**Background**

Staff in hospitals, laboratories and light factories spend hours walking boxes along corridors. They need an autonomous indoor transport robot: a low, self-driving carrier that is taught a route once and then follows it without markers on the floor. It shares the corridor with people who pay it no attention.

**Goals**

- Carry 20 kg, in a box with a base of 240 × 280 mm.
- Drive at 0.9 m/s or more, for five hours on a charge.
- Turn on the spot inside a 700 mm circle.
- Cross a square sill of 10 mm and climb a 1:20 ramp, on carpet or hard floor.
- Stop from full speed within 0.6 m of noticing a person, feet included.
- When it touches something while docking or backing off, stop before a rigid part bears on it.
- Have an emergency stop that someone walking beside or behind it can strike.
- Let two people lift it empty. One person must be able to change the battery and reach the fuses with the robot on its wheels.

**Constraints**

- 100 robots a year.
- At most 600 mm wide and 560 mm high.
- At most 50 kg without its load.
- The lower body must take a kick of 200 N.
- Dry indoor use.
- Operator controls are the 22 mm panel units that customers already stock, to IEC 60947-5-1.
- Works cost of about €7,000 each, with no more than €15,000 of tooling for the whole product.
- The maker is a small robot workshop with two fitters. It cannot finance large moulds, and no assembly step may need more than two people.

## Design

## What a loaded trip asks of the tyres

I plan for 45 kg empty, so 65 kg loaded. On a 3° slope, a little steeper than 1:20, gravity asks 33 N. Carpet asks about 19 N, and a start at 0.5 m/s² asks 33 N. Together that is 85 N, or 85 × 0.068 / 2 = 2.9 N m at each 136 mm wheel.

A stop at 1.5 m/s² with 0.1 s of delay takes 1.07 × 0.1 + 1.07² / 3 = 0.49 m. The tyres must have grip for that, so their load cannot be left to the floor.

## Turning in its own circle on five wheels

| Question | Chosen | Alternative, and why it loses |
|---|---|---|
| Where is the axle? | Through the middle; the turning circle is 604 mm | 190 mm further back, the nose swings at 296 + 190 = 486 mm: a 972 mm circle |
| How are the drives held? | Both on one sprung, trailing bogie | Fixed to the base, they lift: a front castor on a 10 mm sill raises the body 10 × 215 / 400 = 5.4 mm at the axle |
| How are the rear castors held? | On a beam that rocks 3° each way | Fixed to the base, they fight the two tyres over the body's roll, and one wheel hangs in the air |
| How are the covers made? | Shallow formed deck, wall bent from flat sheet | One forming 307 mm deep spreads 0.25 m² of 3 mm sheet over 0.80 m²: about 1 mm on average. An injection mould of that size breaks the tooling limit |

The bogie pivots 120 mm ahead of the axle and 38 mm above the floor. Two springs of about 170 N press at half that lever and give the tyres 170 N. The drives' own weight brings this to about 245 N. Because the pivot is low and ahead, each newton of push adds 38 / 120 = 0.32 N of tyre load. The tyres can drop 9.5 mm and rise about 8 mm before they meet rubber buffers.

The bogie is 6 mm S355. Each drive sits on two dowels, one in a round hole and one in a slot, so that the scatter of their spacing does no harm.

## Two drives end to end

The width limit leaves room for two motors in line, back to back. Each unit runs from 13 to 271 mm from the middle, which makes 542 mm over the wheel discs.

- **Motor and reducer:** 0.32 N m × 20 × 0.85 = 5.4 N m rated, against 2.9 needed. The peak is 10.8 N m, or 318 N at the floor for the pair. At 150 rpm the robot does 1.07 m/s.
- **Bearings:** two 6202 stand 23 mm apart, and the tyre's middle lies 24.5 mm outside the outer one. With all 245 N on one tyre, that bearing sees 245 × 47.5 / 23 = 506 N, against a static rating of about 3.7 kN.
- **Coupling:** a jaw coupling for 12.5 N m keeps wheel loads out of the gearbox.
- **Brake:** 0.5 N m on each motor, through 20:1, gives 10 N m at each wheel. Loaded on the 1:20 ramp, the robot asks 32 × 0.068 / 2 = 1.1 N m, so it holds.

## Seeing feet, then touching softly

The laser scanner looks out about 330 mm above the floor. It finds the route but misses feet, so two flat-fan range sensors look through slits 35 mm up. All three fields reach 0.7 m, against the 0.49 m stop. A third range sensor watches the floor ahead, and six step sensors look down.

The bumper stands 10 mm ahead of the covers and has 8 mm of stroke. That is enough only at a docking creep of 0.08 m/s: about 1 mm to trip a switch, 4 mm of delay and 2 mm of braking. Its two guides stand 368 mm apart, so a push at a corner lands near a stop. Behind, a rubber safety edge runs round both corners to the flat sides, which makes 2 × (270 + 16) = 572 mm of width; ended 50° each side of astern, it would leave the corners bare. It trips at 2 mm, and from the 0.05 m/s of backing off the robot stops within 4 mm more: 6 of the 7 mm that it gives. It leads the stop button's post by 8 mm.

## The box must not stand on plastic alone

The tray's floor rests on a 3 mm aluminium load plate, which lies on steel side frames on a 5 mm steel base. Between the frames' flanges, 200 N gives 200 × 228 / 8 = 5,700 N mm, or about 12 MPa over the tray's length. The handles screw to the same plate, so a lift bypasses the covers.

Load plate, shelf and switchgear tray hold about 0.9 dm³ of metal. In steel they would add some 4.5 kg and use up nearly all the slack in the mass limit.

## Pieces and how they are made

| Pieces | Material | Process, and what it asks |
|---|---|---|
| Deck, front cover, bumper band | ABS, 3 mm | Thermoformed on cheap tools, routed; draft and round edges |
| Side wall, seam strips, hatch, skirt | ABS, 3 mm | Laser cut, bent hot; curved one way only |
| Cover blocks, lugs, tabs | ABS | Filament printed |
| Scanner slot liner, stop housing with its post, wheel discs, hatch rails, spring seats | PA12 | Powder printed; no tools |
| Base, frames, beams, battery tray, castor mounts, bumper carrier | Steel S235, 2 to 5 mm | Laser cut, folded |
| Bogie, hangers | Steel S355, 6 mm | Laser cut, folded; bogie reamed |
| Load plate, shelf, switchgear tray, scanner bracket, rear panel | Aluminium 5052-H32 | Laser cut, folded |
| Drive housings, bumper guides | Aluminium 6061-T6 | Milled |
| Hubs, spacers, handle feet | Aluminium 6061-T6 | Turned; hubs also drilled and broached |
| Wheel shafts | Steel C45 | Turned, keyways milled |
| Handles | Stainless 304 rod, 8 mm | Bent, tapped |
| Tyres | Natural rubber | Moulded on the hubs |

Gear motors, brakes, castors, sensors, battery, computer and switchgear are bought.

## Power, and leads that must move

The battery holds 25.6 V × 30 Ah = 768 Wh. With a tenth kept back, 120 W lasts 5.8 hours. The drive leads are clipped to the housings and rise through grommets in the base. Leads to the bumper and the deck buttons hang in loops.

## Assembly and service

Bogie, castors and electronics go on the base first, then the battery, bumper and skirt. The top is built on the bench with its handles and lowered on as one unit. The rear panel, front cover and hatch close it.

For a new battery, the hatch comes off, two plugs are pulled and two clamp screws undone, and the 7 kg pack slides out forward. Two guard locks keep the hatch shut until a key switch releases them at standstill. Four screws free the rear panel in front of the fuses.

## The brief, line by line

| Target | Verdict |
|---|---|
| 20 kg, base 240 × 280 mm | Met; flat floor 264 × 304 mm, and about 12 MPa in a load plate that yields at about 190 MPa |
| 0.9 m/s | Met; 1.07 m/s |
| Five hours | To be tested; 5.8 h at an estimated 120 W |
| 700 mm circle | Met without the guards, at 604 mm; open with them until their travel is known |
| 10 mm sill, 1:20 ramp | To be tested once the castor beam has more swing; the sill asks an estimated 180 N of push and a grip of 0.6 |
| Stop in 0.6 m | 0.49 m by calculation; to be tested downhill, where it asks a grip of about 0.63 |
| Soft touch | Met for walls and legs, ahead and round both rear corners; missed for overhanging things that pass above bumper and edge. Each end also needs a contact-sensing guard as high as the robot's highest rigid part, the stop button at 558 mm; its travel has to be worked out within the 700 mm circle and the 572 mm of width, and it must leave the sensors' view, the hatch, the rear panel and the stop button free |
| Emergency stop | Missed; a post in the rear rim lifts the 40 mm head to 558 mm, 2 mm under the limit, where without it the top would be only 423 mm up and a walker would have to stoop. Trials must show that walkers strike it there in stride, or the buyer must allow more height |
| Lift by two | Not shown; about 22 kg each by estimate, without the guards. The robot must be weighed with them and the lift checked against ISO 11228-1 |
| Battery and fuses | Met as drawn; to be tried again once guards stand before hatch and rear panel |
| 600 mm wide, 560 mm high | Width met, 572 mm; height 558 mm as drawn, but the scatter of castors, folds and printed post has to be added up against the 2 mm left |
| 50 kg | To be weighed; 45 kg is an estimate with the stop button's post and the safety edge, and the guards come on top |
| 200 N kick | To be tested |
| 22 mm controls | Met; 22.3 mm holes |
| Two people a step | Hangs on the lift by two; no step moves more than the finished robot |
| Route without markers | To be tested |
| Dry indoor use | Met; the seams need no seals |
| 100 a year | To be tested; the two fitters have about 2.5 working days for each robot |
| Cost and tooling | Not costed; bent sheet, small forming tools and printed fittings serve it, but parts, labour and tools must be priced against €7,000 and €15,000 before release |

Some weak spots stay open. On a 10 mm sill the buffers are squeezed and the wheel discs clear their arches by only about 3.5 mm, which the sill test must confirm under load. One rear castor alone on that sill asks 4.1° of a beam that has 3°: the beam needs shorter buffers, and its room under the base must be worked out for the larger swing. The bumper protects only at creep speed, and stairs must also be barred in the route map. A map can be wrong, so the floor sensor commands a full stop, not a creep that would carry the robot on toward the drop: it looks 0.64 m ahead of the nose, and the stop takes 0.49 m. A hand that pulls the stop button's post back with 100 N loads each upper screw of its housing with 100 × 232 / (2 × 54) = 215 N and bends the 2 mm rear panel; that is still to be tried.

The model that follows still lacks the contact-sensing guards at its two ends. Its safety edge also takes its lead about 140 mm short of the left end, and the end resistor cannot show a break beyond that point: the lead must join at the left end. Both changes protect people, so it is not released until they are in.

design.py (build123d, millimetres) builds the pieces and their assembly, and ends with product, the parts list, where each made piece names the folder of its shop programs. Its other words: bodies: what moves as one, the first standing still; joins: how the copies of a body hold; joints: a tree, each at 0 in the pose drawn; stops: copies that meet at the end of a range; couples: gears, screws, belts and cables; followers: pushed along until they touch; rolls: how it runs on the floor; springs: their two ends; cables: drawn only; order: each copy with the way it comes from, and how far; show: about six seconds of the product at work; along: threaded on before the wire is fixed; carries: the load of its use; yearly: how many are made in a year; spec: the ratings, loads, sizes and flows of such a product; drives: what moves each axis; tools: tool points with their payload. Part 1 of 4:

FILE: design.py
import functools
import math

from build123d import *


# The robot faces -y; its left side is +x. The origin is on the floor under the middle of the axle.
UP = (Align.CENTER, Align.CENTER, Align.MIN)
DOWN = (Align.CENTER, Align.CENTER, Align.MAX)
SIDES = (1, -1)
CLEAR = {3: 3.4, 4: 4.5, 5: 5.5, 6: 6.6}  # clearance holes, ISO 273 medium

# Skin: a drum with a flat on each side
RADIUS, HALF_WIDTH, CREASE_R = 286, 270, 25
HEM, BELT, TOP = 23, 128, 435  # heights of the lower edge, the seam round the body and the deck
SHOULDER_R = 10
SEAM = 1.5
WALL = 3
DRAFT = 1  # the walls above the belt lean in, and the bumper's flats toe in
TRAY_W, TRAY_L, TRAY_DEPTH, TRAY_R, TRAY_SLOPE, TRAY_BLEND = 300, 340, 15, 22, 45, 7
BAY_W, BAY_Y, BAY_R = 88, 244, 22  # the bay in the rear rim
JOINT_Z, CEMENT, STRIP_H, STRIP_SHORT = TOP - 22, 0.1, 24, 3  # deck and side wall are cemented over a strip, sanded flush and painted as one
SPLIT_Y, SPLIT_LEAN = -228, 22  # the seam behind the front cover: where it crosses the deck, and its slant
TIP_R = 8
HATCH_TOP, HATCH_WIDE, HATCH_FOOT = (160, 313), (208, 151), 186  # corners (x, z), and half the lower edge
HATCH_DIP, HATCH_R, HATCH_SEAM = 13, 8, 2.5
SLOT_W, SLOT_H, SLOT_Z, SLOT_R = 146, 52, 334, 24
NOTCH_NOSE, NOTCH_Y, NOTCH_ANGLE, NOTCH_Z, NOTCH_RISE = (66, -288), -182, 42, 51, 1.5  # V recesses of the bumper
SLIT_FROM, SLIT_TO, SLIT_Z, SLIT_H, SLIT_R = 16, 136, 35, 14, 4.5  # measured along the recess from its nose
SONAR_X, SONAR_Z = 204, 36
TYRE_D, DISC_D, ARCH_R, ARCH_LIP = 136, 118, 73, 13  # the disc clears the arch with the bogie's buffers squeezed
AXLE_Z = TYRE_D / 2
BUMPER_TRAVEL = 8
BAND_LEAD, BAND_SLOPE = BUMPER_TRAVEL + 2, 14
BAND_TOP = BELT - 2.5  # it slides under the base plate
BAND_ARCH_R = ARCH_R + BUMPER_TRAVEL / 2  # the band ends round the wheel, clear of it when it is pushed in
HANDLE_X, HANDLE_SPAN, HANDLE_H, HANDLE_D, HANDLE_R = 169, 150, 63, 8, 12
HANDLE_Y = 5
HANDLE_LEGS = [(s * HANDLE_X, HANDLE_Y + e * HANDLE_SPAN / 2) for s in SIDES for e in SIDES]
FOOT_SHANK, FOOT_D, FOOT_RIM, FOOT_EDGE, FOOT_BORE = 12, 15, 1.5, 0.3, HANDLE_D + 0.4
FOOT_HOLE, FOOT_FLOOR, FOOT_LEAD, HANDLE_LEAD, HANDLE_TAP = FOOT_SHANK + 1, 4, 1, 0.5, 15  # the feet float in the deck until they are screwed tight
BUTTON_X, BUTTON_Y, BUTTON_PITCH = 222, -82, 35
BUTTONS = [(BUTTON_X, BUTTON_Y + k * BUTTON_PITCH) for k in range(4)]
PANEL_HOLE, SMALL_HOLE = 22.3, 16.2  # IEC 60947-5-1 mounting holes
KNOB_Y, LAMP_X, LAMP_Y = -250, 58, -246
PANEL_W, PANEL_H, PANEL_R, PANEL_Z, PANEL_Y = 200, 250, 9, 273, 244  # the opening for the service panel in the back, and the panel's sunk face
STOP_LEAD_AT, SWITCH_AT, RELEASE_AT, SOCKET_AT = (0, 345), (62, 290), (-62, 290), (0, 290)  # on that panel (x, z)
STOP_Y, STOP_Z, STOP_TOP = 274, PANEL_Z + PANEL_H / 2, 533  # the stop button stands upright on a post in the bay, proud of the wall and inside the turning circle; its head ends 2 under the height limit
REAR_SONAR_ANGLES, REAR_SONAR_Z = (30, -30, 0), 98  # from dead astern
EDGE_FRONT, EDGE_Z, EDGE_SECTION, EDGE_LEAD_ANGLE, EDGE_LEAD_HOLE = ARCH_R + 2, 42, (16, 16), 46, 5  # the safety edge round the skirt, from arch to arch; it stops the robot before the stop button's ledge meets a wall


def tan(angle):
    return math.tan(math.radians(angle))


def polar(r, angle):
    return r * math.cos(math.radians(angle)), r * math.sin(math.radians(angle))


def facing_front(y):
    """Sketch plane at y with x to the right and z up; it extrudes toward -y."""
    return Plane.XZ.offset(-y)


def facing_back(y):
    """Sketch plane at y with z up; it extrudes toward +y, and its x is the robot's -x."""
    return Plane((0, y, 0), (-1, 0, 0), (0, 1, 0))


def plan(inset=0, toe=0):
    """The body's outline at the belt. With toe, its flats draw together toward the front by that angle."""
    wide, narrow = (HALF_WIDTH - inset + e * 2 * RADIUS * tan(toe) for e in SIDES)
    with BuildSketch() as outline:
        Circle(RADIUS - inset)
        Polygon((narrow, -2 * RADIUS), (wide, 2 * RADIUS), (-wide, 2 * RADIUS), (-narrow, -2 * RADIUS), align=None, mode=Mode.INTERSECT)
        fillet([v for v in outline.vertices() if abs(v.Y) > 1], CREASE_R - inset)
    return outline.sketch


def sink(body, inset, y, width, length, depth, corner, slope, blend):
    """Sinks a tray with sloping, blended walls into the deck; inset gives the underside of the same tray."""
    grow, deck = inset * tan(slope / 2), TOP - inset
    with BuildPart() as sunk:
        add(body)
        with BuildSketch(Plane.XY.offset(deck)):
            with Locations((0, y)):
                RectangleRounded(width + 2 * grow, length + 2 * grow, corner + grow)
        extrude(amount=-depth, taper=90 - slope, mode=Mode.SUBTRACT)
        walls = [f for f in sunk.faces(Select.LAST) if abs(f.normal_at().Z - math.cos(math.radians(slope))) < 0.01]
        rims = ShapeList(e for f in walls for e in f.edges() if e.bounding_box().size.Z < 0.01)
        fillet(rims.filter_by_position(Axis.Z, deck - 0.1, deck + 0.1), blend - inset)
        floor = sunk.faces().filter_by(Plane.XY).filter_by_position(Axis.Z, deck - depth - 0.1, deck - depth + 0.1)
        fillet([e for e in floor.edges() if math.hypot(e.center().X, e.center().Y) < RADIUS - 2 * SHOULDER_R], blend + inset)
    return sunk.part


@functools.cache
def drum(inset=0, trim=20):
    """The body above the belt as a plain solid, its faces moved in by inset. It runs on below the belt by trim."""
    low = BELT - trim - inset
    with BuildPart() as body:
        with BuildSketch(Plane.XY.offset(low)):
            add(plan(inset - (BELT - low) * tan(DRAFT)))
        extrude(amount=TOP + 20 - low, taper=DRAFT)
    return body.part


def shouldered(body, inset):
    with BuildPart() as skin:
        add(body)
        walls = [f for f in skin.faces() if f.bounding_box().size.Z > 100]
        fillet([e for f in walls for e in f.edges() if e.bounding_box().min.Z > TOP - 30], SHOULDER_R - inset)
    return skin.part


@functools.cache
def upper_skin(inset=0):
    """The drum with its deck, the tray and the shoulder."""
    body = drum(inset).split(Plane.XY.offset(TOP - inset), Keep.BOTTOM)
    body = sink(body, inset, 0, TRAY_W, TRAY_L, TRAY_DEPTH, TRAY_R, TRAY_SLOPE, TRAY_BLEND)
    return shouldered(body, inset)


BROW = Plane(Location((0, SPLIT_Y, TOP), (DRAFT, 0, 0)))  # the front cover's top falls toward the front
BROW_SPOTS = [(x, y - SPLIT_Y) for x, y in ((0, KNOB_Y), (LAMP_X, LAMP_Y), (-LAMP_X, LAMP_Y))]


@functools.cache
def front_skin(inset=0, trim=20):
    return shouldered(drum(inset, trim).split(BROW.offset(-inset), Keep.BOTTOM), inset)


def notch_plane(side):
    """The long face of a V recess: x runs along it from the nose, y is up, z points out on the left side."""
    along = polar(1, NOTCH_ANGLE)
    return Plane((side * NOTCH_NOSE[0], NOTCH_NOSE[1], 0), (side * along[0], along[1], 0), (along[1], -side * along[0], 0))


@functools.cache
def lower_skin(inset=0, low=-5, high=BELT + 20, edge=WALL + 1):
    """The bumper's body as one solid, with its two V recesses, and a shoulder that slopes back to the covers above it."""
    knee = BAND_TOP - BAND_SLOPE - inset * math.tan(math.atan2(BAND_LEAD, BAND_SLOPE) / 2)
    with BuildPart() as recess:
        with BuildSketch(Plane.XY.offset(low)) as vee:
            nose = notch_plane(1).offset(-inset).from_local_coords((-40, 0, 0))
            root = (nose.X + (NOTCH_Y + inset - nose.Y) / tan(NOTCH_ANGLE), NOTCH_Y + inset)
            Polygon((nose.X, nose.Y), (RADIUS, nose.Y), (RADIUS, root[1]), root, align=None)
            fillet(vee.vertices().sort_by_distance((*root, 0))[0], 10 + inset)
        extrude(amount=high - low)
        split(bisect_by=Plane((0, NOTCH_Y, NOTCH_Z + inset), z_dir=(0, tan(NOTCH_RISE), 1)), keep=Keep.BOTTOM)
        fillet([e for e in recess.faces().sort_by(Axis.Z)[-1].edges() if nose.Y + 1 < e.center().Y and e.center().X < RADIUS - 1], 2 + inset)
    with BuildPart() as skin:
        with BuildSketch(Plane.XY.offset(low)):
            with Locations((0, -BAND_LEAD)):
                add(plan(inset, DRAFT))
        extrude(amount=knee - low)
        shoulder = Vector(0, BAND_LEAD / BAND_SLOPE, 1) * (high - knee)
        extrude(skin.faces().sort_by(Axis.Z)[-1], shoulder.length, dir=shoulder.normalized())
        add([recess.part, recess.part.mirror(Plane.YZ)], mode=Mode.SUBTRACT)
        front = skin.faces().sort_by(lambda f: f.bounding_box().min.Y + f.bounding_box().min.Z)[0]
        fillet([e for e in front.edges() if low + 1 < e.center().Z < NOTCH_Z + 10], edge - inset)
    return skin.part


def split_y(z):
    """The middle of the slanted seam at height z."""
    return SPLIT_Y + (TOP - z) * tan(SPLIT_LEAN)


def top_cover_side():
    """The top cover from the side, in y and z."""
    low, back = BELT + SEAM / 2, RADIUS + 10
    edge = lambda z: (split_y(z) + SEAM / 2, z)
    with BuildSketch() as side:
        Polygon(edge(low), (back, low), (back, TOP + 10), (edge(TOP - WALL)[0], TOP + 10), edge(TOP - WALL), align=None)
        fillet(side.vertices().sort_by_distance((*edge(low), 0))[0], TIP_R)
        with Locations((0, AXLE_Z)):
            Circle(ARCH_R + ARCH_LIP + SEAM, mode=Mode.SUBTRACT)
    return side.sketch


def front_cover_side():
    low, front = BELT + SEAM / 2, -RADIUS - 10
    edge = lambda z: (split_y(z) - SEAM / 2, z)
    with BuildSketch() as side:
        Polygon((front, low), edge(low), edge(TOP - WALL), (edge(TOP - WALL)[0], TOP + 10), (front, TOP + 10), align=None)
    return side.sketch


def hatch_outline(grow=0):
    """The hatch from the front, in x and z. Its sides run on below the belt."""
    (top_x, top_z), (wide_x, wide_z) = HATCH_TOP, HATCH_WIDE
    foot = (2 * HATCH_FOOT - wide_x, 2 * BELT - wide_z)
    with BuildSketch() as outline:
        with BuildLine():
            Polyline((top_x, top_z), (wide_x, wide_z), foot, (-foot[0], foot[1]), (-wide_x, wide_z), (-top_x, top_z))
            ThreePointArc((-top_x, top_z), (0, top_z - HATCH_DIP), (top_x, top_z))
        make_face()
        fillet([v for v in outline.vertices() if v.Y > BELT], HATCH_R)
        offset(amount=grow, kind=Kind.INTERSECTION)
    return outline.sketch


def slot_outline(grow=0):
    with BuildSketch() as outline:
        with Locations((0, SLOT_Z)):
            RectangleRounded(SLOT_W + 2 * grow, SLOT_H + 2 * grow, SLOT_R + grow)
    return outline.sketch


def panel_outline():
    with BuildSketch() as outline:
        with Locations((0, PANEL_Z)):
            RectangleRounded(PANEL_W, PANEL_H, PANEL_R)
    return outline.sketch


def bay_outline(grow=0):
    with BuildSketch() as outline:
        with Locations((0, BAY_Y + BAY_W / 2)):
            RectangleRounded(BAY_W + 2 * grow, BAY_W + 2 * grow, BAY_R + grow)
    return outline.sketch


def slit_outline():
    with BuildSketch() as outline:
        with Locations(((SLIT_FROM + SLIT_TO) / 2, SLIT_Z)):
            RectangleRounded(SLIT_TO - SLIT_FROM, SLIT_H, SLIT_R)
    return outline.sketch


def band_side():
    front, arch = -RADIUS - 2 * BAND_LEAD, BAND_ARCH_R
    with BuildSketch() as side:
        Polygon((front, HEM), (-arch, HEM), (-arch, AXLE_Z), (0, AXLE_Z), (0, BAND_TOP), (front, BAND_TOP), align=None)
        with Locations((0, AXLE_Z)):
            Circle(arch, mode=Mode.SUBTRACT)
    return side.sketch


# Covers

def make_top_cover():
    """The deck with its tray and shoulder: a shallow forming."""
    with BuildPart() as cover:
        add(upper_skin())
        add(upper_skin(WALL), mode=Mode.SUBTRACT)
        split(bisect_by=Plane.XY.offset(JOINT_Z))
        with BuildSketch(Plane.YZ):
            add(top_cover_side())
        extrude(amount=RADIUS, both=True, mode=Mode.INTERSECT)
        with BuildSketch(Plane.XY.offset(TOP)):
            add(bay_outline())
            add(pattern((FOOT_HOLE, HANDLE_LEGS), (PANEL_HOLE, BUTTONS)))
        extrude(amount=JOINT_Z - TOP, mode=Mode.SUBTRACT)
    return cover.part


def leaning(body):
    """The faces of a trimmed drum that belong to its wall."""
    return Shell([f for f in body.faces() if abs(f.normal_at().Z - math.sin(math.radians(DRAFT))) < 1e-3])


@functools.cache
def side_wall_face():
    with BuildPart() as plug:
        add(drum())
        split(bisect_by=Plane.XY.offset(JOINT_Z - CEMENT), keep=Keep.BOTTOM)
        with BuildSketch(Plane.YZ):
            add(top_cover_side())
        extrude(amount=RADIUS, both=True, mode=Mode.INTERSECT)
        with BuildSketch(facing_back(PANEL_Y)):
            with Locations((0, TOP)):
                Rectangle(BAY_W, BAY_W)
        extrude(amount=RADIUS, mode=Mode.SUBTRACT)
    return leaning(plug.part)


def make_side_wall():
    """Flat sheet, bent hot round a form, so that it keeps its whole thickness."""
    with BuildPart() as wall:
        add(Solid.thicken(side_wall_face(), -WALL))
        with BuildSketch(facing_back(PANEL_Y)):
            add(panel_outline())
        extrude(amount=RADIUS, mode=Mode.SUBTRACT)
    return wall.part


@functools.cache
def seam_strip_face():
    front, back = split_y(JOINT_Z - STRIP_H / 2) + 2 * STRIP_SHORT, BAY_W / 2 + STRIP_SHORT
    with BuildPart() as plug:
        with Locations((back, front, JOINT_Z)):
            Box(RADIUS, 2 * RADIUS, STRIP_H, align=(Align.MIN, Align.MIN, Align.CENTER))
        add(drum(WALL), mode=Mode.INTERSECT)
    return leaning(plug.part)


def make_left_seam_strip():
    """It laps the joint between deck and side wall from inside."""
    with BuildPart() as strip:
        add(Solid.thicken(seam_strip_face(), -WALL))
    return strip.part


def make_right_seam_strip():
    with BuildPart() as strip:
        mirror(make_left_seam_strip(), Plane.YZ)
    return strip.part


def make_front_cover():
    with BuildPart() as cover:
        add(front_skin())
        add(front_skin(WALL), mode=Mode.SUBTRACT)
        with BuildSketch(Plane.YZ):
            add(front_cover_side())
        extrude(amount=RADIUS, both=True, mode=Mode.INTERSECT)
        with BuildSketch(facing_front(0)):
            add(hatch_outline(HATCH_SEAM / 2))
            add(slot_outline())
        extrude(amount=RADIUS + 10, mode=Mode.SUBTRACT)
        with BuildSketch(BROW):
            with Locations(BROW_SPOTS[0]):
                Circle(PANEL_HOLE / 2)
            with Locations(BROW_SPOTS[1:]):
                Circle(SMALL_HOLE / 2)
        extrude(amount=2 * WALL, both=True, mode=Mode.SUBTRACT)
    return cover.part


HATCH_RADIUS = RADIUS - 2  # the hatch is bent to one radius, and leans in like the wall round it
HATCH_AXIS = Plane(Location((0, HATCH_RADIUS - RADIUS, BELT), (-DRAFT, 0, 0)))


def hatch_drum(inset=0):
    with BuildPart() as body:
        with Locations(HATCH_AXIS.offset(-10)):
            Cylinder(HATCH_RADIUS - inset, TOP - BELT, align=UP)
    return body.part


@functools.cache
def hatch_face():
    with BuildPart() as plug:
        with BuildSketch(facing_front(0)):
            add(hatch_outline(-HATCH_SEAM / 2))
        extrude(amount=RADIUS + 10)
        split(bisect_by=Plane.XY.offset(BELT + SEAM))
        add(hatch_drum(), mode=Mode.INTERSECT)
    return plug.faces().sort_by(Axis.Y)[0]


def make_hatch():
    """A press on its left side trips the push latch, which swings that edge out for the fingers. It turns about its right rail, and peels off the magnets there."""
    with BuildPart() as hatch:
        thicken(hatch_face(), -WALL)
    return hatch.part


def make_bumper_band():
    with BuildPart() as band:
        add(lower_skin())
        add(lower_skin(WALL), mode=Mode.SUBTRACT)
        with BuildSketch(Plane.YZ):
            add(band_side())
        extrude(amount=RADIUS, both=True, mode=Mode.INTERSECT)
        for side in SIDES:
            with BuildSketch(notch_plane(side)):
                add(slit_outline())
            extrude(amount=WALL + 1, both=True, mode=Mode.SUBTRACT)
        with BuildSketch(facing_front(NOTCH_Y)):
            with Locations((SONAR_X, SONAR_Z), (-SONAR_X, SONAR_Z)):
                Circle(SMALL_HOLE / 2)
        extrude(amount=-WALL - 1, mode=Mode.SUBTRACT)
    return band.part


def skirt_side(back=RADIUS + 10):
    high = BELT - SEAM / 2
    with BuildSketch() as side:
        with Locations((0, AXLE_Z)):
            Circle(ARCH_R + ARCH_LIP)
        Polygon((-RADIUS, -RADIUS), (RADIUS, -RADIUS), (RADIUS, high), (0, high), (0, high + SEAM), (-RADIUS, high + SEAM), align=None, mode=Mode.SUBTRACT)
        Polygon((ARCH_R, HEM), (back, HEM), (back, high), (0, high), (0, AXLE_Z), (ARCH_R, AXLE_Z), align=None)
        with Locations((0, AXLE_Z)):
            Circle(ARCH_R, mode=Mode.SUBTRACT)
    return side.sketch


def make_skirt():
    """The rear half of the lower body, with a lip over each wheel."""
    with BuildPart() as skirt:
        with BuildSketch(Plane.XY.offset(HEM)):
            add(plan())
            add(plan(WALL), mode=Mode.SUBTRACT)
        extrude(amount=2 * ARCH_R)
        with BuildSketch(Plane.YZ):
            add(skirt_side())
        extrude(amount=RADIUS, both=True, mode=Mode.INTERSECT)
        with Locations(REAR_SONARS):
            Cylinder(SMALL_HOLE / 2, 4 * WALL, mode=Mode.SUBTRACT)
        with Locations(EDGE_LEAD):
            Cylinder(EDGE_LEAD_HOLE / 2, 4 * WALL, mode=Mode.SUBTRACT)
    return skirt.part


def make_safety_edge():
    """In place: a hollow rubber profile with a contact strip inside, stuck round the skirt and its corners."""
    deep, high = EDGE_SECTION
    with BuildPart() as edge:
        with BuildSketch(Plane.XY.offset(EDGE_Z - high / 2)):
            add(plan(-deep))
        extrude(amount=high)
        fillet([e for k in (0, -1) for e in edge.edges().group_by(Axis.Z)[k]], 7)
        with BuildSketch():
            add(plan())
        extrude(amount=BELT, mode=Mode.SUBTRACT)
        split(bisect_by=facing_back(EDGE_FRONT))
    return edge.part


def make_handle():
    """Its legs stand in the feet, and are screwed to the load plate before the top goes on the robot."""
    high = TOP + HANDLE_H - HANDLE_Z
    with BuildPart() as handle:
        with BuildLine(Plane.YZ):
            FilletPolyline((-HANDLE_SPAN / 2, 0), (-HANDLE_SPAN / 2, high), (HANDLE_SPAN / 2, high), (HANDLE_SPAN / 2, 0), radius=HANDLE_R)
        with BuildSketch():
            with Locations((0, -HANDLE_SPAN / 2)):
                Circle(HANDLE_D / 2)
        sweep()
        chamfer(handle.edges().group_by(Axis.Z)[0], HANDLE_LEAD)
        with GridLocations(0, HANDLE_SPAN, 1, 2):
            Cylinder(2.5, HANDLE_TAP, align=UP, mode=Mode.SUBTRACT)
            Cylinder(2.1, HANDLE_TAP + 2, align=UP, mode=Mode.SUBTRACT)
    return handle.part


def make_handle_foot():
    """A cup that stands on the load plate, and holds the deck down with its rim."""
    with BuildPart() as foot:
        Cylinder(FOOT_SHANK / 2, TOP - LOAD_TOP, align=DOWN)
        Cylinder(FOOT_D / 2, FOOT_RIM, align=UP)
        chamfer([foot.edges().group_by(Axis.Z)[k][0] for k in (0, -1)], FOOT_EDGE)
        with Locations((0, 0, FOOT_RIM)):
            CounterSinkHole(FOOT_BORE / 2, FOOT_BORE / 2 + FOOT_LEAD, TOP + FOOT_RIM - HANDLE_Z, 90)
        Hole(CLEAR[5] / 2)
    return foot.part


# What holds the covers. The blocks are screwed to a jig with the frame's holes, which also sets the cover's edges, and are cemented to the cover there.
# They come off with the robot on its wheels: the hatch; four screws behind it free the front cover; the rear panel; two screws at each end free the top.
BLOCK_W, BLOCK_H, BLOCK_IN, BLOCK_SCREW_R = 26, 16, 255, 264  # a driver 16 across passes the band's shoulder
BLOCK_LIFT, BLOCK_PEG = 1, 13  # the top rests on the side frames, and its blocks only locate its hem
INSERT_D, INSERT_L = 5, 8  # M4 heat-set insert
COVER_BLOCKS = [90 + s * a for a in (33, 62) for s in SIDES]  # angles from +x
SKIRT_BLOCKS = [90 + s * a for a in (14, 66.5) for s in SIDES]  # the outer ones sit between the top's pegs and the creases
SKIRT_TAB_ANGLE, SKIRT_TAB_W, SKIRT_TAB_PAD = 20, 20, 10  # ahead of the arch's crown; the pad that lies on the lip
SKIRT_TAB_LAP, SKIRT_TAB_STEP, SKIRT_TAB_TIP = 12, 0.8, 1  # the tongue, set back for the side wall's lean
BAND_BLOCKS = [-90 + s * a for a in (30, 57) for s in SIDES]
BROW_BLOCKS, BROW_BLOCK, TONGUE_L, TONGUE_PLAY = [(s * 92, -238) for s in SIDES], (22, 16), 56, 0.3
LOWER_LUG_Z, UPPER_LUG_Z, COVER_LUG_T = 149, 294, 5
RAIL_X, RAIL_W, RAIL_Z, RAIL_H, MAGNET_SPAN, LATCH_RAIL_H = 150, 18, 220, 120, 96, 56
MAGNET_D, MAGNET_T = 12, 3
PEG_D, PEG_TIP, PEG_EYE = 10, 5, 5.2  # the bolt's play in the eye is a third of what trips the push latch
PEG_HOLE, PEG_SLOT = PEG_D + 0.6, PEG_D + 2
LOCK_Y, LOCK, LOCK_HEAD, LOCK_HOLES, BOLT_D, BOLT_STROKE = -186, (16, 19, 62), 10, (-46, -26), 4, 13  # heights count from the peg
LATCH_Y = -202  # front edge of the push latch on the left frame; 1.8 in trips it
LATCH_L = 54  # holder length
LATCH_W = 34  # flange width
LATCH_H = 13  # height above the cabinet's face
LATCH_T = 2.5  # flange thickness
LATCH_ROD = 6.5  # plunger diameter
LATCH_AXIS = 6.5  # plunger's axis above the cabinet's face
LATCH_HOLES = 24  # screw holes apart, across
LATCH_HX = 18  # screw holes behind the front edge
LATCH_SLOT = 7  # length of the screw slots, for setting
LATCH_SCREW = 4  # screw slot's width
LATCH_OUT = 2.5  # plunger's tip from the cabinet's edge, door shut
LATCH_TRAVEL = 14  # how far the plunger pushes the door
LATCH_STRIKE = 15  # strike plate diameter
LATCH_STRIKE_H = 1  # strike plate thickness
PANEL_SCREW_X, PANEL_SCREW_Z, TAB_W = 86, 163, 20
PILLAR_M = 4  # both threads, major diameter
PILLAR_PITCH = 0.7  # thread pitch
PILLAR_L = 40  # length of the hexagon, the height that it gives
PILLAR_STUD = 8  # stud length
PILLAR_AF = 7  # width across flats
PILLAR_DEPTH = 8  # female thread depth
LINER_WALL, LINER_LIP, LINER_CAVE = 2, 5, 78
FLOOR_EYE_AT, FLOOR_EYE_DIP = (0, -250, 366), 28  # a range sensor over the cave's roof looks down through the slot, at the floor 640 ahead of the nose
EYE_WINDOW_Y, EYE_WINDOW_L, EYE_WINDOW_H = -256.5, 35, 5  # its window in the roof has upright walls, so that no slope runs out to a feather edge
STOP_HOUSING_H, STOP_HOUSING_WALL, STOP_LEDGE_R, STOP_HOUSING_HOLES = 72, 2.5, 20, (71, 40)


def block(room, z, way):
    """A block at +x that is bonded to a cover's inner face; it stands (1) or hangs (-1) at height z."""
    with BuildPart() as part:
        with BuildSketch():
            with Locations((BLOCK_IN - BLOCK_SCREW_R, 0)):
                RectangleRounded(2 * BLOCK_W, BLOCK_W, 4, align=(Align.MIN, Align.CENTER))
        extrude(amount=way * BLOCK_H)
        add(Pos(-BLOCK_SCREW_R, 0, -z) * Rot(0, 0, -45) * room, mode=Mode.INTERSECT)
    return part.part


def peg(length):
    """A peg along z whose tip tapers."""
    return revolved((0, 0), (PEG_D / 2, 0), (PEG_D / 2, length - PEG_TIP), (PEG_D / 4, length), (0, length))


def make_cover_block():
    with BuildPart() as part:
        add(block(drum(WALL), FLOOR + BLOCK_LIFT, 1))
        add(peg(BLOCK_PEG), rotation=(180, 0, 0))
    return part.part


def make_skirt_block():
    with BuildPart() as part:
        add(block(ring(2 * (RADIUS - WALL), 0, 0, BELT), BASE_Z, -1))
        Hole(INSERT_D / 2, INSERT_L + 3)
    return part.part


def make_skirt_tab():
    """Bonded inside the free end of a wheel's lip, whose edge lies on x = 0. The side wall comes down over its tapered tongue, and holds the lip in."""
    with BuildPart() as tab:
        with BuildSketch(Plane.XZ):
            Polygon((-SKIRT_TAB_PAD, -WALL), (SKIRT_TAB_LAP, -WALL), (SKIRT_TAB_LAP, SKIRT_TAB_TIP - WALL), (SKIRT_TAB_LAP / 2, -SKIRT_TAB_STEP),
                    (0, -SKIRT_TAB_STEP), (0, 0), (-SKIRT_TAB_PAD, 0), align=None)
        extrude(amount=SKIRT_TAB_W / 2, both=True)
    return tab.part


def make_brow_block():
    """Bonded under the brow. Its tongue slides between load plate and deck, and keeps the two covers flush."""
    with BuildPart() as part:
        with BuildSketch():
            RectangleRounded(*BROW_BLOCK, 3)
        extrude(amount=TOP - LOAD_TOP)
        split(bisect_by=Plane(Pos(0, -BROW_BLOCKS[0][1], -LOAD_TOP) * BROW.offset(-WALL).location), keep=Keep.BOTTOM)
        Box(BROW_BLOCK[0], TONGUE_L, TOP - WALL - LOAD_TOP - TONGUE_PLAY, align=(Align.CENTER, Align.MIN, Align.MIN))
        chamfer(part.edges().filter_by(Axis.X).group_by(Axis.Y)[-1], 3)
    return part.part


def cover_lug(z, *arm):
    """The left one, in plan as it lies; the right one is the same turned over. Its pad lies on the side frame's flange, and its arm is bonded to the front cover beside the hatch."""
    inner, face = RAIL_X - RAIL_W / 2, -FRAME_Y - COVER_LUG_T
    with BuildPart() as lug:
        with BuildSketch() as outline:
            Polygon((inner, -FRAME_Y), (inner, face), (inner + RAIL_W, face), *arm, (inner + RAIL_W + 4, -FRAME_Y), align=None)
            Circle(RADIUS - WALL - (z + BLOCK_H / 2 - BELT) * tan(DRAFT), mode=Mode.INTERSECT)
            fillet(outline.vertices(), 2)
        extrude(amount=BLOCK_H / 2, both=True)
        with Locations(facing_front(face).location * Pos(RAIL_X, 0)):
            Hole(CLEAR[4] / 2, COVER_LUG_T)
    return lug.part


def make_lower_lug():
    return cover_lug(LOWER_LUG_Z, (180, -208), (205, -180), (219, -192), (240, -168), (214, -152))


def make_upper_lug():
    return cover_lug(UPPER_LUG_Z, (177, -229), (204, -204), (188, -188))


def hatch_peg(face):
    """A peg along y from a rail's face into its lock, with an eye for the bolt."""
    with BuildPart() as part:
        with Locations(facing_back(face)):
            add(peg(LOCK_Y + 2 * PEG_TIP - face))
        with Locations((0, LOCK_Y)):
            Hole(PEG_EYE / 2)
    return part.part


def make_lock_body():
    """The peg's axis is the y axis, and the bolt's the z axis. Its foot lies on the side frame, toward -x."""
    with BuildPart() as lock:
        with Locations((0, 0, LOCK_HEAD)):
            Box(*LOCK, align=DOWN)
        with Locations((LOCK_FOOT / 2, 0, sum(LOCK_HOLES) / 2)):
            Box(-LOCK_FOOT, LOCK[1], 32)
        Cylinder(PEG_SLOT / 2, LOCK[1], rotation=(90, 0, 0), mode=Mode.SUBTRACT)
        add(ring(BOLT_D + 0.1, 0, -3 * BOLT_STROKE, LOCK_HEAD - 2.5), mode=Mode.SUBTRACT)
        with BuildSketch(Plane.YZ.offset(LOCK_FOOT)):
            add(pattern((3, [(0, z) for z in LOCK_HOLES])))
        extrude(amount=UNIT_TAP, mode=Mode.SUBTRACT)
    return lock.part


def make_lock_bolt():
    return ring(BOLT_D, 0, -2 * BOLT_STROKE, LOCK_HEAD - 2.5, 0.8)


def make_left_hatch_rail():
    """Bonded inside the hatch. It carries the latch's strike, and a peg that guides the hatch while the latch swings it out."""
    face, inner, outer = LATCH_Y - LATCH_OUT - LATCH_STRIKE_H, FRAME_X - LATCH_H - 3, RAIL_X + RAIL_W / 2
    with BuildPart() as rail:
        with BuildSketch(facing_front(face)):
            with Locations(((inner + outer) / 2, RAIL_Z)):
                RectangleRounded(outer - inner, LATCH_RAIL_H, 3)
        extrude(amount=60)
        add(hatch_drum(WALL), mode=Mode.INTERSECT)
        with BuildSketch(Plane.YZ):
            with Locations((face - 14, RAIL_Z)):
                RectangleRounded(18, LATCH_RAIL_H - 10, 4)
        extrude(amount=RADIUS, mode=Mode.SUBTRACT)
        with Locations((RAIL_X, 0, RAIL_Z)):
            add(hatch_peg(face))
    return rail.part


def make_right_hatch_rail():
    """Bonded inside the hatch. Its magnets hold it on the side frame's front flange, and its peg carries it."""
    with BuildPart() as rail:
        with BuildSketch(facing_front(-FRAME_Y)):
            with Locations((-RAIL_X, RAIL_Z)):
                RectangleRounded(RAIL_W, RAIL_H, 3)
        extrude(amount=60)
        add(hatch_drum(WALL), mode=Mode.INTERSECT)
        with BuildSketch(Plane.YZ):
            with Locations((-FRAME_Y - 17, RAIL_Z)):
                with GridLocations(0, RAIL_H / 3 - 2, 1, 3):
                    RectangleRounded(20, 30, 4)
        extrude(amount=-RADIUS, mode=Mode.SUBTRACT)
        with Locations(facing_back(-FRAME_Y).location * Pos(RAIL_X, RAIL_Z)):
            with GridLocations(0, MAGNET_SPAN, 1, 2):
                Cylinder(MAGNET_D / 2 + 0.1, MAGNET_T, align=DOWN, mode=Mode.SUBTRACT)
        with Locations((-RAIL_X, 0, RAIL_Z)):
            add(hatch_peg(-FRAME_Y))
    return rail.part


def make_latch_holder():
    with BuildPart() as holder:
        with BuildSketch(Plane.YZ):  # round housing with a flat foot
            with Locations((0, LATCH_AXIS)):
                Circle(LATCH_H / 2)
            with Locations((0, LATCH_AXIS / 2)):
                Rectangle(LATCH_H, LATCH_AXIS)
        extrude(amount=-LATCH_L)
        with BuildSketch():
            with Locations((-LATCH_HX, 0)):
                RectangleRounded(24, LATCH_W, 4)
        extrude(amount=LATCH_T)
        with BuildSketch():
            with Locations((-LATCH_HX, LATCH_HOLES / 2), (-LATCH_HX, -LATCH_HOLES / 2)):
                SlotOverall(LATCH_SLOT, LATCH_SCREW)
        extrude(amount=LATCH_T, mode=Mode.SUBTRACT)
        with Locations(Location((2 - LATCH_L, 0, LATCH_AXIS), (0, 90, 0))):  # bore for plunger and spring
            Cylinder(LATCH_ROD / 2 + 0.1, LATCH_L, align=(Align.CENTER, Align.CENTER, Align.MIN), mode=Mode.SUBTRACT)
    return holder.part


def make_latch_plunger():
    with BuildPart() as plunger:
        with Locations(Location((LATCH_OUT, 0, LATCH_AXIS), (0, 90, 0))):
            Cylinder(LATCH_ROD / 2, LATCH_TRAVEL + 14, align=(Align.CENTER, Align.CENTER, Align.MAX))
        chamfer(plunger.edges().sort_by(Axis.X)[-1], 0.4)
        with BuildSketch(Plane.YZ.offset(LATCH_OUT)):  # groove round the magnet in the tip
            with Locations((0, LATCH_AXIS)):
                Circle(LATCH_ROD / 2 - 0.9)
                Circle(LATCH_ROD / 2 - 1.2, mode=Mode.SUBTRACT)
        extrude(amount=-0.5, mode=Mode.SUBTRACT)
    return plunger.part


def make_latch_strike():
    with BuildPart() as strike:
        with Locations(Location((LATCH_OUT, 0, LATCH_AXIS), (0, 90, 0))):
            Cylinder(LATCH_STRIKE / 2, LATCH_STRIKE_H, align=(Align.CENTER, Align.CENTER, Align.MIN))
        with Locations(Location((LATCH_OUT, 0, LATCH_AXIS), (0, -90, 0))):
            CounterSinkHole(1.6, 2.7, counter_sink_angle=90)
    return strike.part


def make_slot_liner():
    """A round cave behind the slot, open at the back where the scanner's head comes in. A cradle on its roof holds the range sensor that watches the floor."""
    def cave(inset):
        with BuildPart() as room:
            with BuildSketch(facing_front(0)):
                add(slot_outline(-inset))
            extrude(amount=RADIUS + 10)
            with Locations((0, 2 - RADIUS, SLOT_Z)):
                Cylinder(LINER_CAVE - inset, 2 * SLOT_H, mode=Mode.INTERSECT)
        return room.part

    with BuildPart() as lip:
        with BuildSketch(facing_front(0)):
            add(slot_outline(LINER_LIP))
        extrude(amount=RADIUS)
        add(drum(WALL), mode=Mode.INTERSECT)
        add(drum(WALL + LINER_WALL), mode=Mode.SUBTRACT)
    with BuildPart() as liner:
        add(cave(0.2))
        add(drum(), mode=Mode.INTERSECT)
        add(lip.part)
        wide, high, deep = (size + 0.6 for size in RANGE_SENSOR)
        with Locations(FLOOR_EYE * Pos(0, 0, -LINER_WALL)):
            Box(wide + 6 * LINER_WALL, high + 2 * LINER_WALL, deep + high, align=UP)
        with Locations(FLOOR_EYE * Pos(0, LINER_WALL)):
            Box(wide, high + 2 * LINER_WALL, deep, align=UP, mode=Mode.SUBTRACT)
        with Locations([FLOOR_EYE * Pos(p) for p in grid((0, 0), EYE_HOLES, 0)]):
            Hole(CLEAR[3] / 2, LINER_WALL)
        with Locations(FLOOR_EYE * Pos(0, 0, deep)):
            Box(wide + 2 * LINER_WALL, 8, deep + 2, align=UP, mode=Mode.SUBTRACT)  # way for the fan
        with Locations((0, EYE_WINDOW_Y, SLOT_Z + SLOT_H / 2 - LINER_WALL)):
            Box(wide + 2 * LINER_WALL, EYE_WINDOW_L, EYE_WINDOW_H, align=UP, mode=Mode.SUBTRACT)
        add(cave(LINER_WALL), mode=Mode.SUBTRACT)
        with BuildSketch(Plane.XY.offset(SLOT_Z + SLOT_H / 2 - 2 * LINER_WALL)):
            with Locations((0, SCANNER_Y + 30)):
                SlotCenterToCenter(60, SCANNER_HEAD + 2, rotation=90)
        extrude(amount=-SLOT_H, mode=Mode.SUBTRACT)
    return liner.part


def make_stop_housing():
    """In place. A box on the rear panel, open toward it, carries the stop button on a hollow post and lines the bay. The button's nut goes up the post."""
    wall, low = STOP_HOUSING_WALL, STOP_Z - STOP_HOUSING_H
    with BuildPart() as housing:
        with BuildSketch(Plane.XY.offset(STOP_Z)):
            add(bay_outline(-SEAM))
            add(bay_outline(-SEAM - wall), mode=Mode.SUBTRACT)
        extrude(amount=TOP - STOP_Z + 1)
        add(upper_skin(), mode=Mode.INTERSECT)
        for inset, mode in ((0, Mode.ADD), (wall, Mode.SUBTRACT)):
            with BuildSketch(Plane.XY.offset(low + inset)):
                with Locations((0, PANEL_Y)):
                    Rectangle(BAY_W - 2 * (SEAM + inset), BAY_W, align=(Align.CENTER, Align.MIN))
                Circle(RADIUS - (low - BELT) * tan(DRAFT) - inset, mode=Mode.INTERSECT)
                with Locations((0, STOP_Y)):
                    Circle(STOP_LEDGE_R - inset)
            extrude(amount=STOP_HOUSING_H - 2 * inset, mode=mode)
        for d, deep, mode in ((2 * INSERT_D + 1, INSERT_L + 4, Mode.ADD), (INSERT_D, INSERT_L + 2, Mode.SUBTRACT)):
            with BuildSketch(facing_back(PANEL_Y)):
                add(pattern((d, STOP_HOUSING_SCREWS)))
            extrude(amount=deep, mode=mode)
        with Locations((0, STOP_Y, STOP_Z)):
            Cylinder(STOP_LEDGE_R, STOP_TOP - STOP_Z, align=UP)
        with Locations((0, STOP_Y, STOP_Z - wall)):
            Cylinder(STOP_LEDGE_R - wall, STOP_TOP - STOP_Z, align=UP, mode=Mode.SUBTRACT)
        with Locations((0, STOP_Y, STOP_TOP)):
            Hole(PANEL_HOLE / 2, wall)
    return housing.part


# Frame
BOGIE_T, BASE_T, THICK, THIN = 6, 5, 4, 2  # gauges of steel sheet
BEND_R = {2: 2, 3: 4, 4: 4, 6: 10}
CLINCH_HOLE = {3: 4.2, 4: 5.4, 5: 6.4}
STANDOFF_D, STANDOFF_L, ACCESS_D, DOWEL_D = 4.2, 8, 11, 8
BASE_Z = BELT
FLOOR = BASE_Z + BASE_T
FRAME_X, FRAME_Y, FLANGE = 136, 200, 24  # inner face of a side frame, half its length, its flanges
LOAD_T = 3
LOAD_TOP = TOP - TRAY_DEPTH - WALL
FRAME_TOP = LOAD_TOP - LOAD_T
FRAME_FEET = [(FRAME_X + 14, y) for y in (-170, -100, 100, 170)]
HANDLE_Z, LOCK_FOOT = LOAD_TOP + FOOT_FLOOR, FRAME_X + THIN - RAIL_X
BEAM_Z, BEAM_H, BEAM_SCREWS = 385, 50, 26
LOAD_SCREW_X, LOAD_GAP, LOAD_SLEEVE = 34, 2, (10, 5.3, 8)  # the load plate is screwed to the rear beam; its front flange stands off, and hangs on two sleeves
SHELF_Z, SHELF_Y, SHELF_SCREW_Y = 260, 190, 150
SHELF_TOP = SHELF_Z + THIN
SHELF_SCREW_Z = SHELF_Z + 14
DRIVER_Z, DRIVER_HOLES = 222, (92, 50)
GROMMET_HOLE, GROMMET_BORE = 25, 19
FRAME_GROMMET = (45, 305)
WINDOW, WINDOW_R, WINDOW_Y, WINDOW_Z = (100, 85), 15, 125, (200, 345)
DRIVE_GROMMET, FRONT_GROMMET, REAR_GROMMET = (205, 60), (224, -90), (116, 200)
BASE_GROMMETS = [(s * x, y) for x, y in (DRIVE_GROMMET, FRONT_GROMMET, REAR_GROMMET) for s in SIDES]
BATTERY, BATTERY_Y, BATTERY_SOCKET = (240, 220, 112), -85, (96, 85)
PAD, PAD_GAP = (140, 16, 6), 4  # foam between pack and clamps, squeezed by a third: it takes a pack 1 larger or smaller
CLAMP_W, CLAMP_FOOT, CLAMP_LIP, CLAMP_SCREW, CLAMP_Y = 152, 27, 26, (68, 16), BATTERY[1] / 2 + PAD_GAP
CLAMP_SCREWS = [(s * CLAMP_SCREW[0], BATTERY_Y + e * (CLAMP_Y + CLAMP_SCREW[1])) for e in (-1, 1) for s in SIDES]
DIN_Y, DIN_Z, DIN_L, DIN_SCREW = 70, 198, 182, 85  # the rail stands on edge and faces the service panel
SCANNER_Y, SCANNER_BODY, SCANNER_HIGH, SCANNER_HEAD, SCANNER_HOLES = -236, 60, 42, 50, 40
BRACKET_SCREWS = [(s * 20, y) for s in SIDES for y in (-178, -158)]
COMPUTER_AT, VESA = (-66, 112), 75
RADIO_AT, SPEAKER_AT, SMALL_UNIT_HOLES = (-88, -62), (-88, -140), 40
BOARD, BOARD_T, BOARD_R, BOARD_HOLES = (110, 90), 1.6, 3, (100, 80)
POWER_AT, CONTROL_AT = (64, 115), (50, -70)
POWER_PLUGS = {"supply": (-30, -32), "drives": (25, -32), "computer": (-38, 36), "scanner": (-20, 36), "control": (-2, 36), "safety": (30, 36),
               "left logic": (44, 8), "right logic": (44, 24)}
CONTROL_PLUGS = {"right sensors": (-31, -37), "left sensors": (-2, -37), "brow": (26, -37), "supply": (-38, 37), "safety": (-25, 37), "right driver": (-9, 37),
                 "left driver": (7, 37), "buttons": (21, 37), "battery": (35, 37), "rear sensors": (31, 23), "computer": (-44, 0)}


def grid(centre, dx, dy):
    return [(centre[0] + i * dx / 2, centre[1] + j * dy / 2) for i in (SIDES if dx else (0,)) for j in (SIDES if dy else (0,))]


def both(points):
    """The points, and the same turned half round the robot's middle."""
    return [(s * x, s * y) for s in SIDES for x, y in points]


UNIT_SCREWS = grid(COMPUTER_AT, VESA, VESA) + grid(RADIO_AT, SMALL_UNIT_HOLES, 0) + grid(SPEAKER_AT, SMALL_UNIT_HOLES, 0)
STANDOFFS = grid(POWER_AT, *BOARD_HOLES) + grid(CONTROL_AT, *BOARD_HOLES)
TRAY_SCREWS, DIN_SCREWS = grid((0, 150), 120, 130), grid((0, DIN_Z), 2 * DIN_SCREW, 0)
PANEL_TOP_SCREWS, PANEL_LOW_SCREWS = (grid((0, z), 2 * PANEL_SCREW_X, 0) for z in (BEAM_Z, PANEL_SCREW_Z))
LATCH_SCREWS, LOCK_SCREWS = grid((LATCH_Y + LATCH_HX, RAIL_Z), 0, LATCH_HOLES), [(s * LOCK_Y, RAIL_Z + z) for s in SIDES for z in LOCK_HOLES]
LUG_SCREWS = [(s * RAIL_X, z) for s in SIDES for z in (LOWER_LUG_Z, UPPER_LUG_Z)]
LOAD_SCREWS = grid((0, BEAM_Z + BEAM_SCREWS / 2), 2 * LOAD_SCREW_X, 0)
STOP_HOUSING_SCREWS = grid((0, STOP_Z - STOP_HOUSING_H / 2 - 2), *STOP_HOUSING_HOLES)


def folded(thickness, *points):
    """The section of a folded sheet along a centre line with square corners."""
    line = [Vector(p) for p in points]
    lefts = [(b - a).normalized().rotate(Axis.Z, 90) * (thickness / 2) for a, b in zip(line, line[1:])]
    shifts = [lefts[0], *(a + b for a, b in zip(lefts, lefts[1:])), lefts[-1]]
    with BuildSketch() as section:
        with BuildLine():
            Polyline(*(p + s for p, s in zip(line, shifts)), *(p - s for p, s in zip(line[::-1], shifts[::-1])), close=True)
        make_face()
        for corner, shift, a, b in zip(line[1:], shifts[1:], lefts, lefts[1:]):
            inward = shift * math.copysign(1, a.cross(b).Z)
            fillet(section.vertices().sort_by_distance(corner + inward)[0], BEND_R[thickness])
            fillet(section.vertices().sort_by_distance(corner - inward)[0], BEND_R[thickness] + thickness)
    return section.sketch


def channel(thickness, width, height):
    """A U that stands on y = 0, by its outer sizes; it hangs if height is negative."""
    x, y = (width - thickness) / 2, math.copysign(thickness / 2, height)
    return folded(thickness, (-x, height), (-x, y), (x, y), (x, height))


def pattern(*groups):
    """A sketch of holes, from (diameter, points) pairs."""
    with BuildSketch() as holes:
        for d, points in groups:
            with Locations(points):
                Circle(d / 2)
    return holes.sketch


def on_circle(angles, y=0):
    return [(px, py + y) for px, py in (polar(BLOCK_SCREW_R, a) for a in angles)]


def make_base_plate():
    with BuildPart() as plate:
        with BuildSketch():
            add(plan(2 * WALL))
            with GridLocations(2 * HALF_WIDTH, 0, 2, 1):
                RectangleRounded(2 * (HALF_WIDTH - HOUSING_OUT), 108, 8, mode=Mode.SUBTRACT)
            add(pattern((GROMMET_HOLE, BASE_GROMMETS), (PEG_HOLE, on_circle(COVER_BLOCKS)), (CLEAR[4], on_circle(SKIRT_BLOCKS)), (CLEAR[5], GUIDE_SCREWS), (3, STEP_SCREWS[8:]),
                        (5, both(FRAME_FEET) + CLAMP_SCREWS + TRAY_SCREWS + CLEVIS_SCREWS + HANGER_SCREWS + STOOL_SCREWS), (6, BUFFERS + BOGIE_BUFFERS + DROOP_BUFFERS),
                        (SEAT_HOLE, BOGIE_SPRINGS)), mode=Mode.SUBTRACT)
        extrude(amount=BASE_T)
    return plate.part


def make_side_frame():
    """The left one, in place; the right one is the same turned half round."""
    web, edge, half, relief = FRAME_X + THIN / 2, FRAME_X + FLANGE, THIN / 2, 3 * THIN
    with BuildPart() as frame:
        with BuildSketch(Plane.XZ):
            add(folded(THIN, (edge, FLOOR + half), (web, FLOOR + half), (web, FRAME_TOP - half), (FRAME_X + THIN - FLANGE, FRAME_TOP - half)))
        extrude(amount=FRAME_Y - relief, both=True)
        with BuildSketch(Plane.XY.offset(FLOOR + relief)):
            add(folded(THIN, (edge, half - FRAME_Y), (web, half - FRAME_Y), (web, FRAME_Y - half), (edge, FRAME_Y - half)))
        extrude(amount=FRAME_TOP - FLOOR - 2 * relief)
        with BuildSketch(Plane.YZ.offset(FRAME_X)):
            with Locations([(s * WINDOW_Y, z) for s in SIDES for z in WINDOW_Z]):
                RectangleRounded(*WINDOW, WINDOW_R)
            with Locations((0, 362)):
                RectangleRounded(110, 50, WINDOW_R)
            add(pattern((GROMMET_HOLE, grid((0, FRAME_GROMMET[1]), 2 * FRAME_GROMMET[0], 0)), (CLEAR[4], grid((0, SHELF_SCREW_Z), 2 * SHELF_SCREW_Y, 0)),
                        (CLINCH_HOLE[4], grid((0, DRIVER_Z), *DRIVER_HOLES)), (CLINCH_HOLE[3], LATCH_SCREWS), (CLEAR[3], LOCK_SCREWS)))
        extrude(amount=THIN, mode=Mode.SUBTRACT)
        with BuildSketch(Plane.XZ):
            add(pattern((CLINCH_HOLE[5], grid((RAIL_X, BEAM_Z), 0, BEAM_SCREWS)), (CLINCH_HOLE[4], LUG_SCREWS[:2]), (PEG_HOLE, [(RAIL_X, RAIL_Z)])))
        extrude(amount=FRAME_Y, both=True, mode=Mode.SUBTRACT)
        with BuildSketch(Plane.XZ):  # this end is the right frame's front, where the peg has play across
            with Locations((RAIL_X, RAIL_Z)):
                SlotOverall(PEG_SLOT, PEG_HOLE)
        extrude(amount=-FRAME_Y, mode=Mode.SUBTRACT)
        with BuildSketch(Plane.XY.offset(FLOOR)):
            add(pattern((CLEAR[5], FRAME_FEET)))
        extrude(amount=THIN, mode=Mode.SUBTRACT)
    return frame.part


def make_cross_beam():
    """Its outer face lies on y = 0, and its flanges point to +y."""
    with BuildPart() as beam:
        with BuildSketch(Plane((0, 0, 0), (0, 0, 1), (-1, 0, 0))):
            add(channel(THIN, BEAM_H, 16))
        extrude(amount=FRAME_X - 4, both=True)
        with BuildSketch(Plane.XZ):
            RectangleRounded(2 * (FRAME_X + FLANGE), BEAM_H - 4 * THIN, 4)
            add(pattern((CLEAR[5], grid((0, 0), 2 * RAIL_X, BEAM_SCREWS))), mode=Mode.SUBTRACT)
        extrude(amount=-THIN)
        with BuildSketch(Plane.XZ):
            add(pattern((CLINCH_HOLE[4], grid((0, 0), 2 * PANEL_SCREW_X, 0)), (CLINCH_HOLE[5], [(x, z - BEAM_Z) for x, z in LOAD_SCREWS])))
        extrude(amount=-THIN, mode=Mode.SUBTRACT)
    return beam.part


def make_load_plate():
    """A pan that lies on the side frames. It carries the tray, and takes the handles' lift to the cross beams."""
    half, side, wide, long = LOAD_T / 2, HANDLE_X + 22, FRAME_X + 4, FRAME_Y - 18
    front, back, holes = -FRAME_Y - THIN - LOAD_GAP - half, FRAME_Y + THIN + half, [(x, z - LOAD_TOP) for x, z in LOAD_SCREWS]
    with BuildPart() as plate:
        with BuildSketch():
            RectangleRounded(2 * (side - 10), 2 * (FRAME_Y - 5), 10)
        extrude(amount=-LOAD_T)
        with BuildSketch(Plane.XZ):
            add(channel(LOAD_T, 2 * side, -22))
        extrude(amount=long, both=True)
        with BuildSketch(Plane.YZ):
            add(folded(LOAD_T, (front, -33), (front, -half), (back, -half), (back, -27)))
        extrude(amount=wide, both=True)
        for plane, d, points, deep in ((Plane.XY, CLEAR[6], HANDLE_LEGS, -LOAD_T), (Plane.XZ, LOAD_SLEEVE[0] + 1, holes, RADIUS), (Plane.XZ, 6, holes, -RADIUS)):
            with BuildSketch(plane):
                add(pattern((d, points)))
            extrude(amount=deep, mode=Mode.SUBTRACT)
    return plate.part

def make_shelf():
    with BuildPart() as shelf:
        with BuildSketch(Plane.XZ):
            add(channel(THIN, 2 * FRAME_X, FLANGE))
        extrude(amount=SHELF_Y, both=True)
        with BuildSketch():
            add(pattern((CLEAR[4], UNIT_SCREWS), (STANDOFF_D, STANDOFFS), (CLINCH_HOLE[4], BRACKET_SCREWS)))
        extrude(amount=THIN, mode=Mode.SUBTRACT)
        with BuildSketch(Plane.YZ):
            add(pattern((CLINCH_HOLE[4], grid((0, SHELF_SCREW_Z - SHELF_Z), 2 * SHELF_SCREW_Y, 0))))
        extrude(amount=FRAME_X, both=True, mode=Mode.SUBTRACT)
    return shelf.part


def make_scanner_bracket():
    with BuildPart() as bracket:
        with BuildSketch(facing_front(BRACKET_SCREWS[1][1] + 10)):
            add(channel(THIN, SCANNER_BODY + 12, 16))
        extrude(amount=BRACKET_SCREWS[1][1] + 10 - SCANNER_Y + SCANNER_BODY / 2)
        with BuildSketch():
            add(pattern((CLEAR[4], BRACKET_SCREWS + grid((0, SCANNER_Y), SCANNER_HOLES, SCANNER_HOLES))))
        extrude(amount=THIN, mode=Mode.SUBTRACT)
    return bracket.part


def make_battery_tray():
    with BuildPart() as tray:
        with BuildSketch(facing_front(BATTERY_Y)):
            add(channel(THIN, BATTERY[0] + 2 * THIN + 2, 35))
        extrude(amount=CLAMP_Y + CLAMP_FOOT, both=True)
        with BuildSketch():
            add(pattern((CLEAR[5], CLAMP_SCREWS), (10, DROOP_BUFFERS + HANGER_SCREWS + STOOL_SCREWS[::2])))
        extrude(amount=THIN, mode=Mode.SUBTRACT)
    return tray.part


def make_battery_clamp():
    """Its inner face lies on y = 0, and the foot points to -y."""
    half, high = THIN / 2, BATTERY[2] + PAD_GAP
    with BuildPart() as clamp:
        with BuildSketch(Plane.YZ):
            add(folded(THIN, (-CLAMP_FOOT, half), (-half, half), (-half, high + half), (CLAMP_LIP, high + half)))
        extrude(amount=CLAMP_W / 2, both=True)
        with BuildSketch():
            add(pattern((CLEAR[5], grid((0, -CLAMP_SCREW[1]), 2 * CLAMP_SCREW[0], 0))))
        extrude(amount=THIN, mode=Mode.SUBTRACT)
        with BuildSketch(Plane.XZ):
            with Locations((0, BATTERY[2] / 2)):
                RectangleRounded(CLAMP_W - 50, BATTERY[2] - 45, 12)
        extrude(amount=THIN, mode=Mode.SUBTRACT)
    return clamp.part


def make_battery_pad():
    """Drawn at its free thickness; it sticks to z = 0."""
    with BuildPart() as pad:
        Box(*PAD, align=UP)
    return pad.part


def make_switchgear_tray():
    """In place. Its front wall carries the rail, and two tabs at its back take the service panel's lower screws."""
    half, back, wide = THIN / 2, PANEL_Y - THIN - THIN / 2, PANEL_SCREW_X + TAB_W / 2
    with BuildPart() as tray:
        with BuildSketch(Plane.YZ):
            add(folded(THIN, (DIN_Y - half, DIN_Z + 22), (DIN_Y - half, FLOOR + half), (back, FLOOR + half), (back, PANEL_SCREW_Z + TAB_W / 2)))
        extrude(amount=wide, both=True)
        with BuildSketch():
            with Locations((0, back)):
                RectangleRounded(2 * (wide - TAB_W), 24, 3)
            add(pattern((CLEAR[5], TRAY_SCREWS), (10, BUFFERS + CLEVIS_SCREWS)))
        extrude(amount=DIN_Z, mode=Mode.SUBTRACT)
        for y, points in ((DIN_Y, DIN_SCREWS), (back + half, PANEL_LOW_SCREWS)):
            with BuildSketch(facing_front(y)):
                add(pattern((CLINCH_HOLE[4], points)))
            extrude(amount=THIN, mode=Mode.SUBTRACT)
    return tray.part


def make_rear_panel():
    """In place: a pan that keeps the switches inside the turning circle. Four screws take it off, and open the way to fuses and terminals."""
    wide, high, relief = PANEL_W - 2 * SEAM, PANEL_H - 2 * SEAM, 3 * THIN
    rim = RADIUS - (PANEL_Z + PANEL_H / 2 - BELT) * tan(DRAFT)
    with BuildPart() as panel:
        with BuildSketch(Plane((0, PANEL_Y - THIN, PANEL_Z), (0, 0, 1), (-1, 0, 0))):
            add(channel(THIN, high, RADIUS - PANEL_Y))
        extrude(amount=wide / 2 - relief, both=True)
        Cylinder(rim, TOP, align=UP, mode=Mode.INTERSECT)
        with BuildSketch(Plane.XY.offset(PANEL_Z)):
            with Locations((0, PANEL_Y - THIN)):
                add(channel(THIN, wide, round(math.sqrt(rim ** 2 - (wide / 2) ** 2)) - PANEL_Y + THIN))
        extrude(amount=high / 2 - relief, both=True)
        with BuildSketch(facing_front(PANEL_Y)):
            add(pattern((CLEAR[4], PANEL_TOP_SCREWS + PANEL_LOW_SCREWS + STOP_HOUSING_SCREWS), (PANEL_HOLE, [SWITCH_AT, RELEASE_AT, SOCKET_AT]), (GROMMET_HOLE, [STOP_LEAD_AT])))
            with Locations((0, PANEL_Z + high / 2)):
                RectangleRounded(BAY_W - SEAM, 2 * relief + 1, THIN)  # the stop housing passes the top flange
        extrude(amount=RADIUS - PANEL_Y, both=True, mode=Mode.SUBTRACT)
    return panel.part


def make_pillar_standoff():
    up, down = (Align.CENTER, Align.CENTER, Align.MIN), (Align.CENTER, Align.CENTER, Align.MAX)
    with BuildPart() as standoff:
        Cylinder(0.59 * PILLAR_AF, PILLAR_L, align=up)
        chamfer(standoff.edges().filter_by(GeomType.CIRCLE), 0.08 * PILLAR_AF)  # turned ends, which cut the hexagon's corners
        with BuildSketch():
            RegularPolygon(PILLAR_AF / 2, 6, major_radius=False, rotation=30)
        extrude(amount=PILLAR_L, mode=Mode.INTERSECT)
        with Locations((0, 0, PILLAR_L)):
            Cylinder(PILLAR_M / 2, PILLAR_DEPTH, align=down, mode=Mode.SUBTRACT)  # female thread, at its major diameter
        Cylinder(PILLAR_M / 2 - 0.65 * PILLAR_PITCH, 1.5 * PILLAR_PITCH, align=down)  # undercut
        with Locations((0, 0, -1.5 * PILLAR_PITCH)):
            Cylinder(PILLAR_M / 2, PILLAR_STUD - 1.5 * PILLAR_PITCH, align=down)  # stud
        chamfer(standoff.edges().group_by(Axis.Z)[0], 0.6 * PILLAR_PITCH)
    return standoff.part


# Drive units. Their pieces lie along z, which is the distance from the robot's middle; y is up.
HOUSING_IN, HOUSING_OUT, HOUSING_W = 150, 228, 72
HOUSING_TOP, HOUSING_FOOT = 25, (192, 0)
BOGIE_UNDER = AXLE_Z + HOUSING_TOP
HOUSING_SCREWS = grid(HOUSING_FOOT, 32, 58)
HOUSING_DOWELS = grid(HOUSING_FOOT, 0, 58)
HOUSING_TAP, DOWEL_DEEP = 16, 11
DOWEL_HOLES, DOWEL_SLOTS = (grid((0, y), 2 * x, 0) for x, y in HOUSING_DOWELS)  # in the bogie: the rear dowel places a drive, and the front one only squares it
DOWEL_SLOT = (DOWEL_D + 2, DOWEL_D + 0.05)  # it lies along the line between the dowels, and takes up the scatter of their distance
CLIP_AT, CLIP_TAP, LOOP_D, LOOP_DROP = (18, 158), 8, 13, 16  # the cable clip's screw in either side of the housing (y, z), and its loop
BEARING_BORE, BEARING_D, BEARING_W, BEARING_GAP = 15, 35, 11, 12  # 6202, and the spacers between the two
BEARINGS = (HOUSING_OUT - BEARING_W, HOUSING_OUT - 2 * BEARING_W - BEARING_GAP)
SHOULDER_BORE, SHOULDER_W, CHAMBER_D = 31, 3, 38
SPACER_BORE, SPACER_D = BEARING_BORE + 0.1, BEARING_D - 0.1
SPIGOT_D, SPIGOT_SEAT, GEARBOX_PCD, SCREW_WAY = 40, 5, 52, 6.8  # gearbox flange of the 60 mm class
GEARBOX_SCREWS = [polar(GEARBOX_PCD / 2, a) for a in (45, 135, 225, 315)]
MOTOR_D, GEARBOX_L, MOTOR_L, RATIO = 60, 52, 45, 20
MOTOR_FRONT = HOUSING_IN - GEARBOX_L
MOTOR_BACK = MOTOR_FRONT - MOTOR_L
BRAKE_D, BRAKE_L, ENCODER_L, TAIL_D, TAIL_FLAT = 46, 25, 12, 6, 0.5
BRAKE_SCREWS = [polar(20, a) for a in (90, 210, 330)]
COUPLING_D, COUPLING_BORE, COUPLING_HUB, COUPLING_GAP, COUPLING_AT = 30, 12, 11, 13, 172.5
SMALL_KEY_W, SMALL_KEY_L, SMALL_KEY_DEEP, SMALL_KEY_OVER = 4, 10, 2.5, 1.8  # DIN 6885 AB
SET_SCREW_L, WASHER_T = 6, 4
SHAFT_IN = COUPLING_AT + COUPLING_GAP / 2
COLLAR_D, HUB_IN, HUB_OUT, HUB_BOSS, HUB_WEB = 20, 236, 256, 30, 6
SHAFT_OUT, SHAFT_TAP = HUB_OUT - 0.5, 14
GROOVE_D, GROOVE_W = 14.3, 1.1  # DIN 471, 15 mm
KEY_W, KEY_L, KEY_DEEP, KEY_OVER = 5, 16, 3, 2.3  # DIN 6885 A
KEY_AT = (HUB_IN + HUB_OUT) / 2
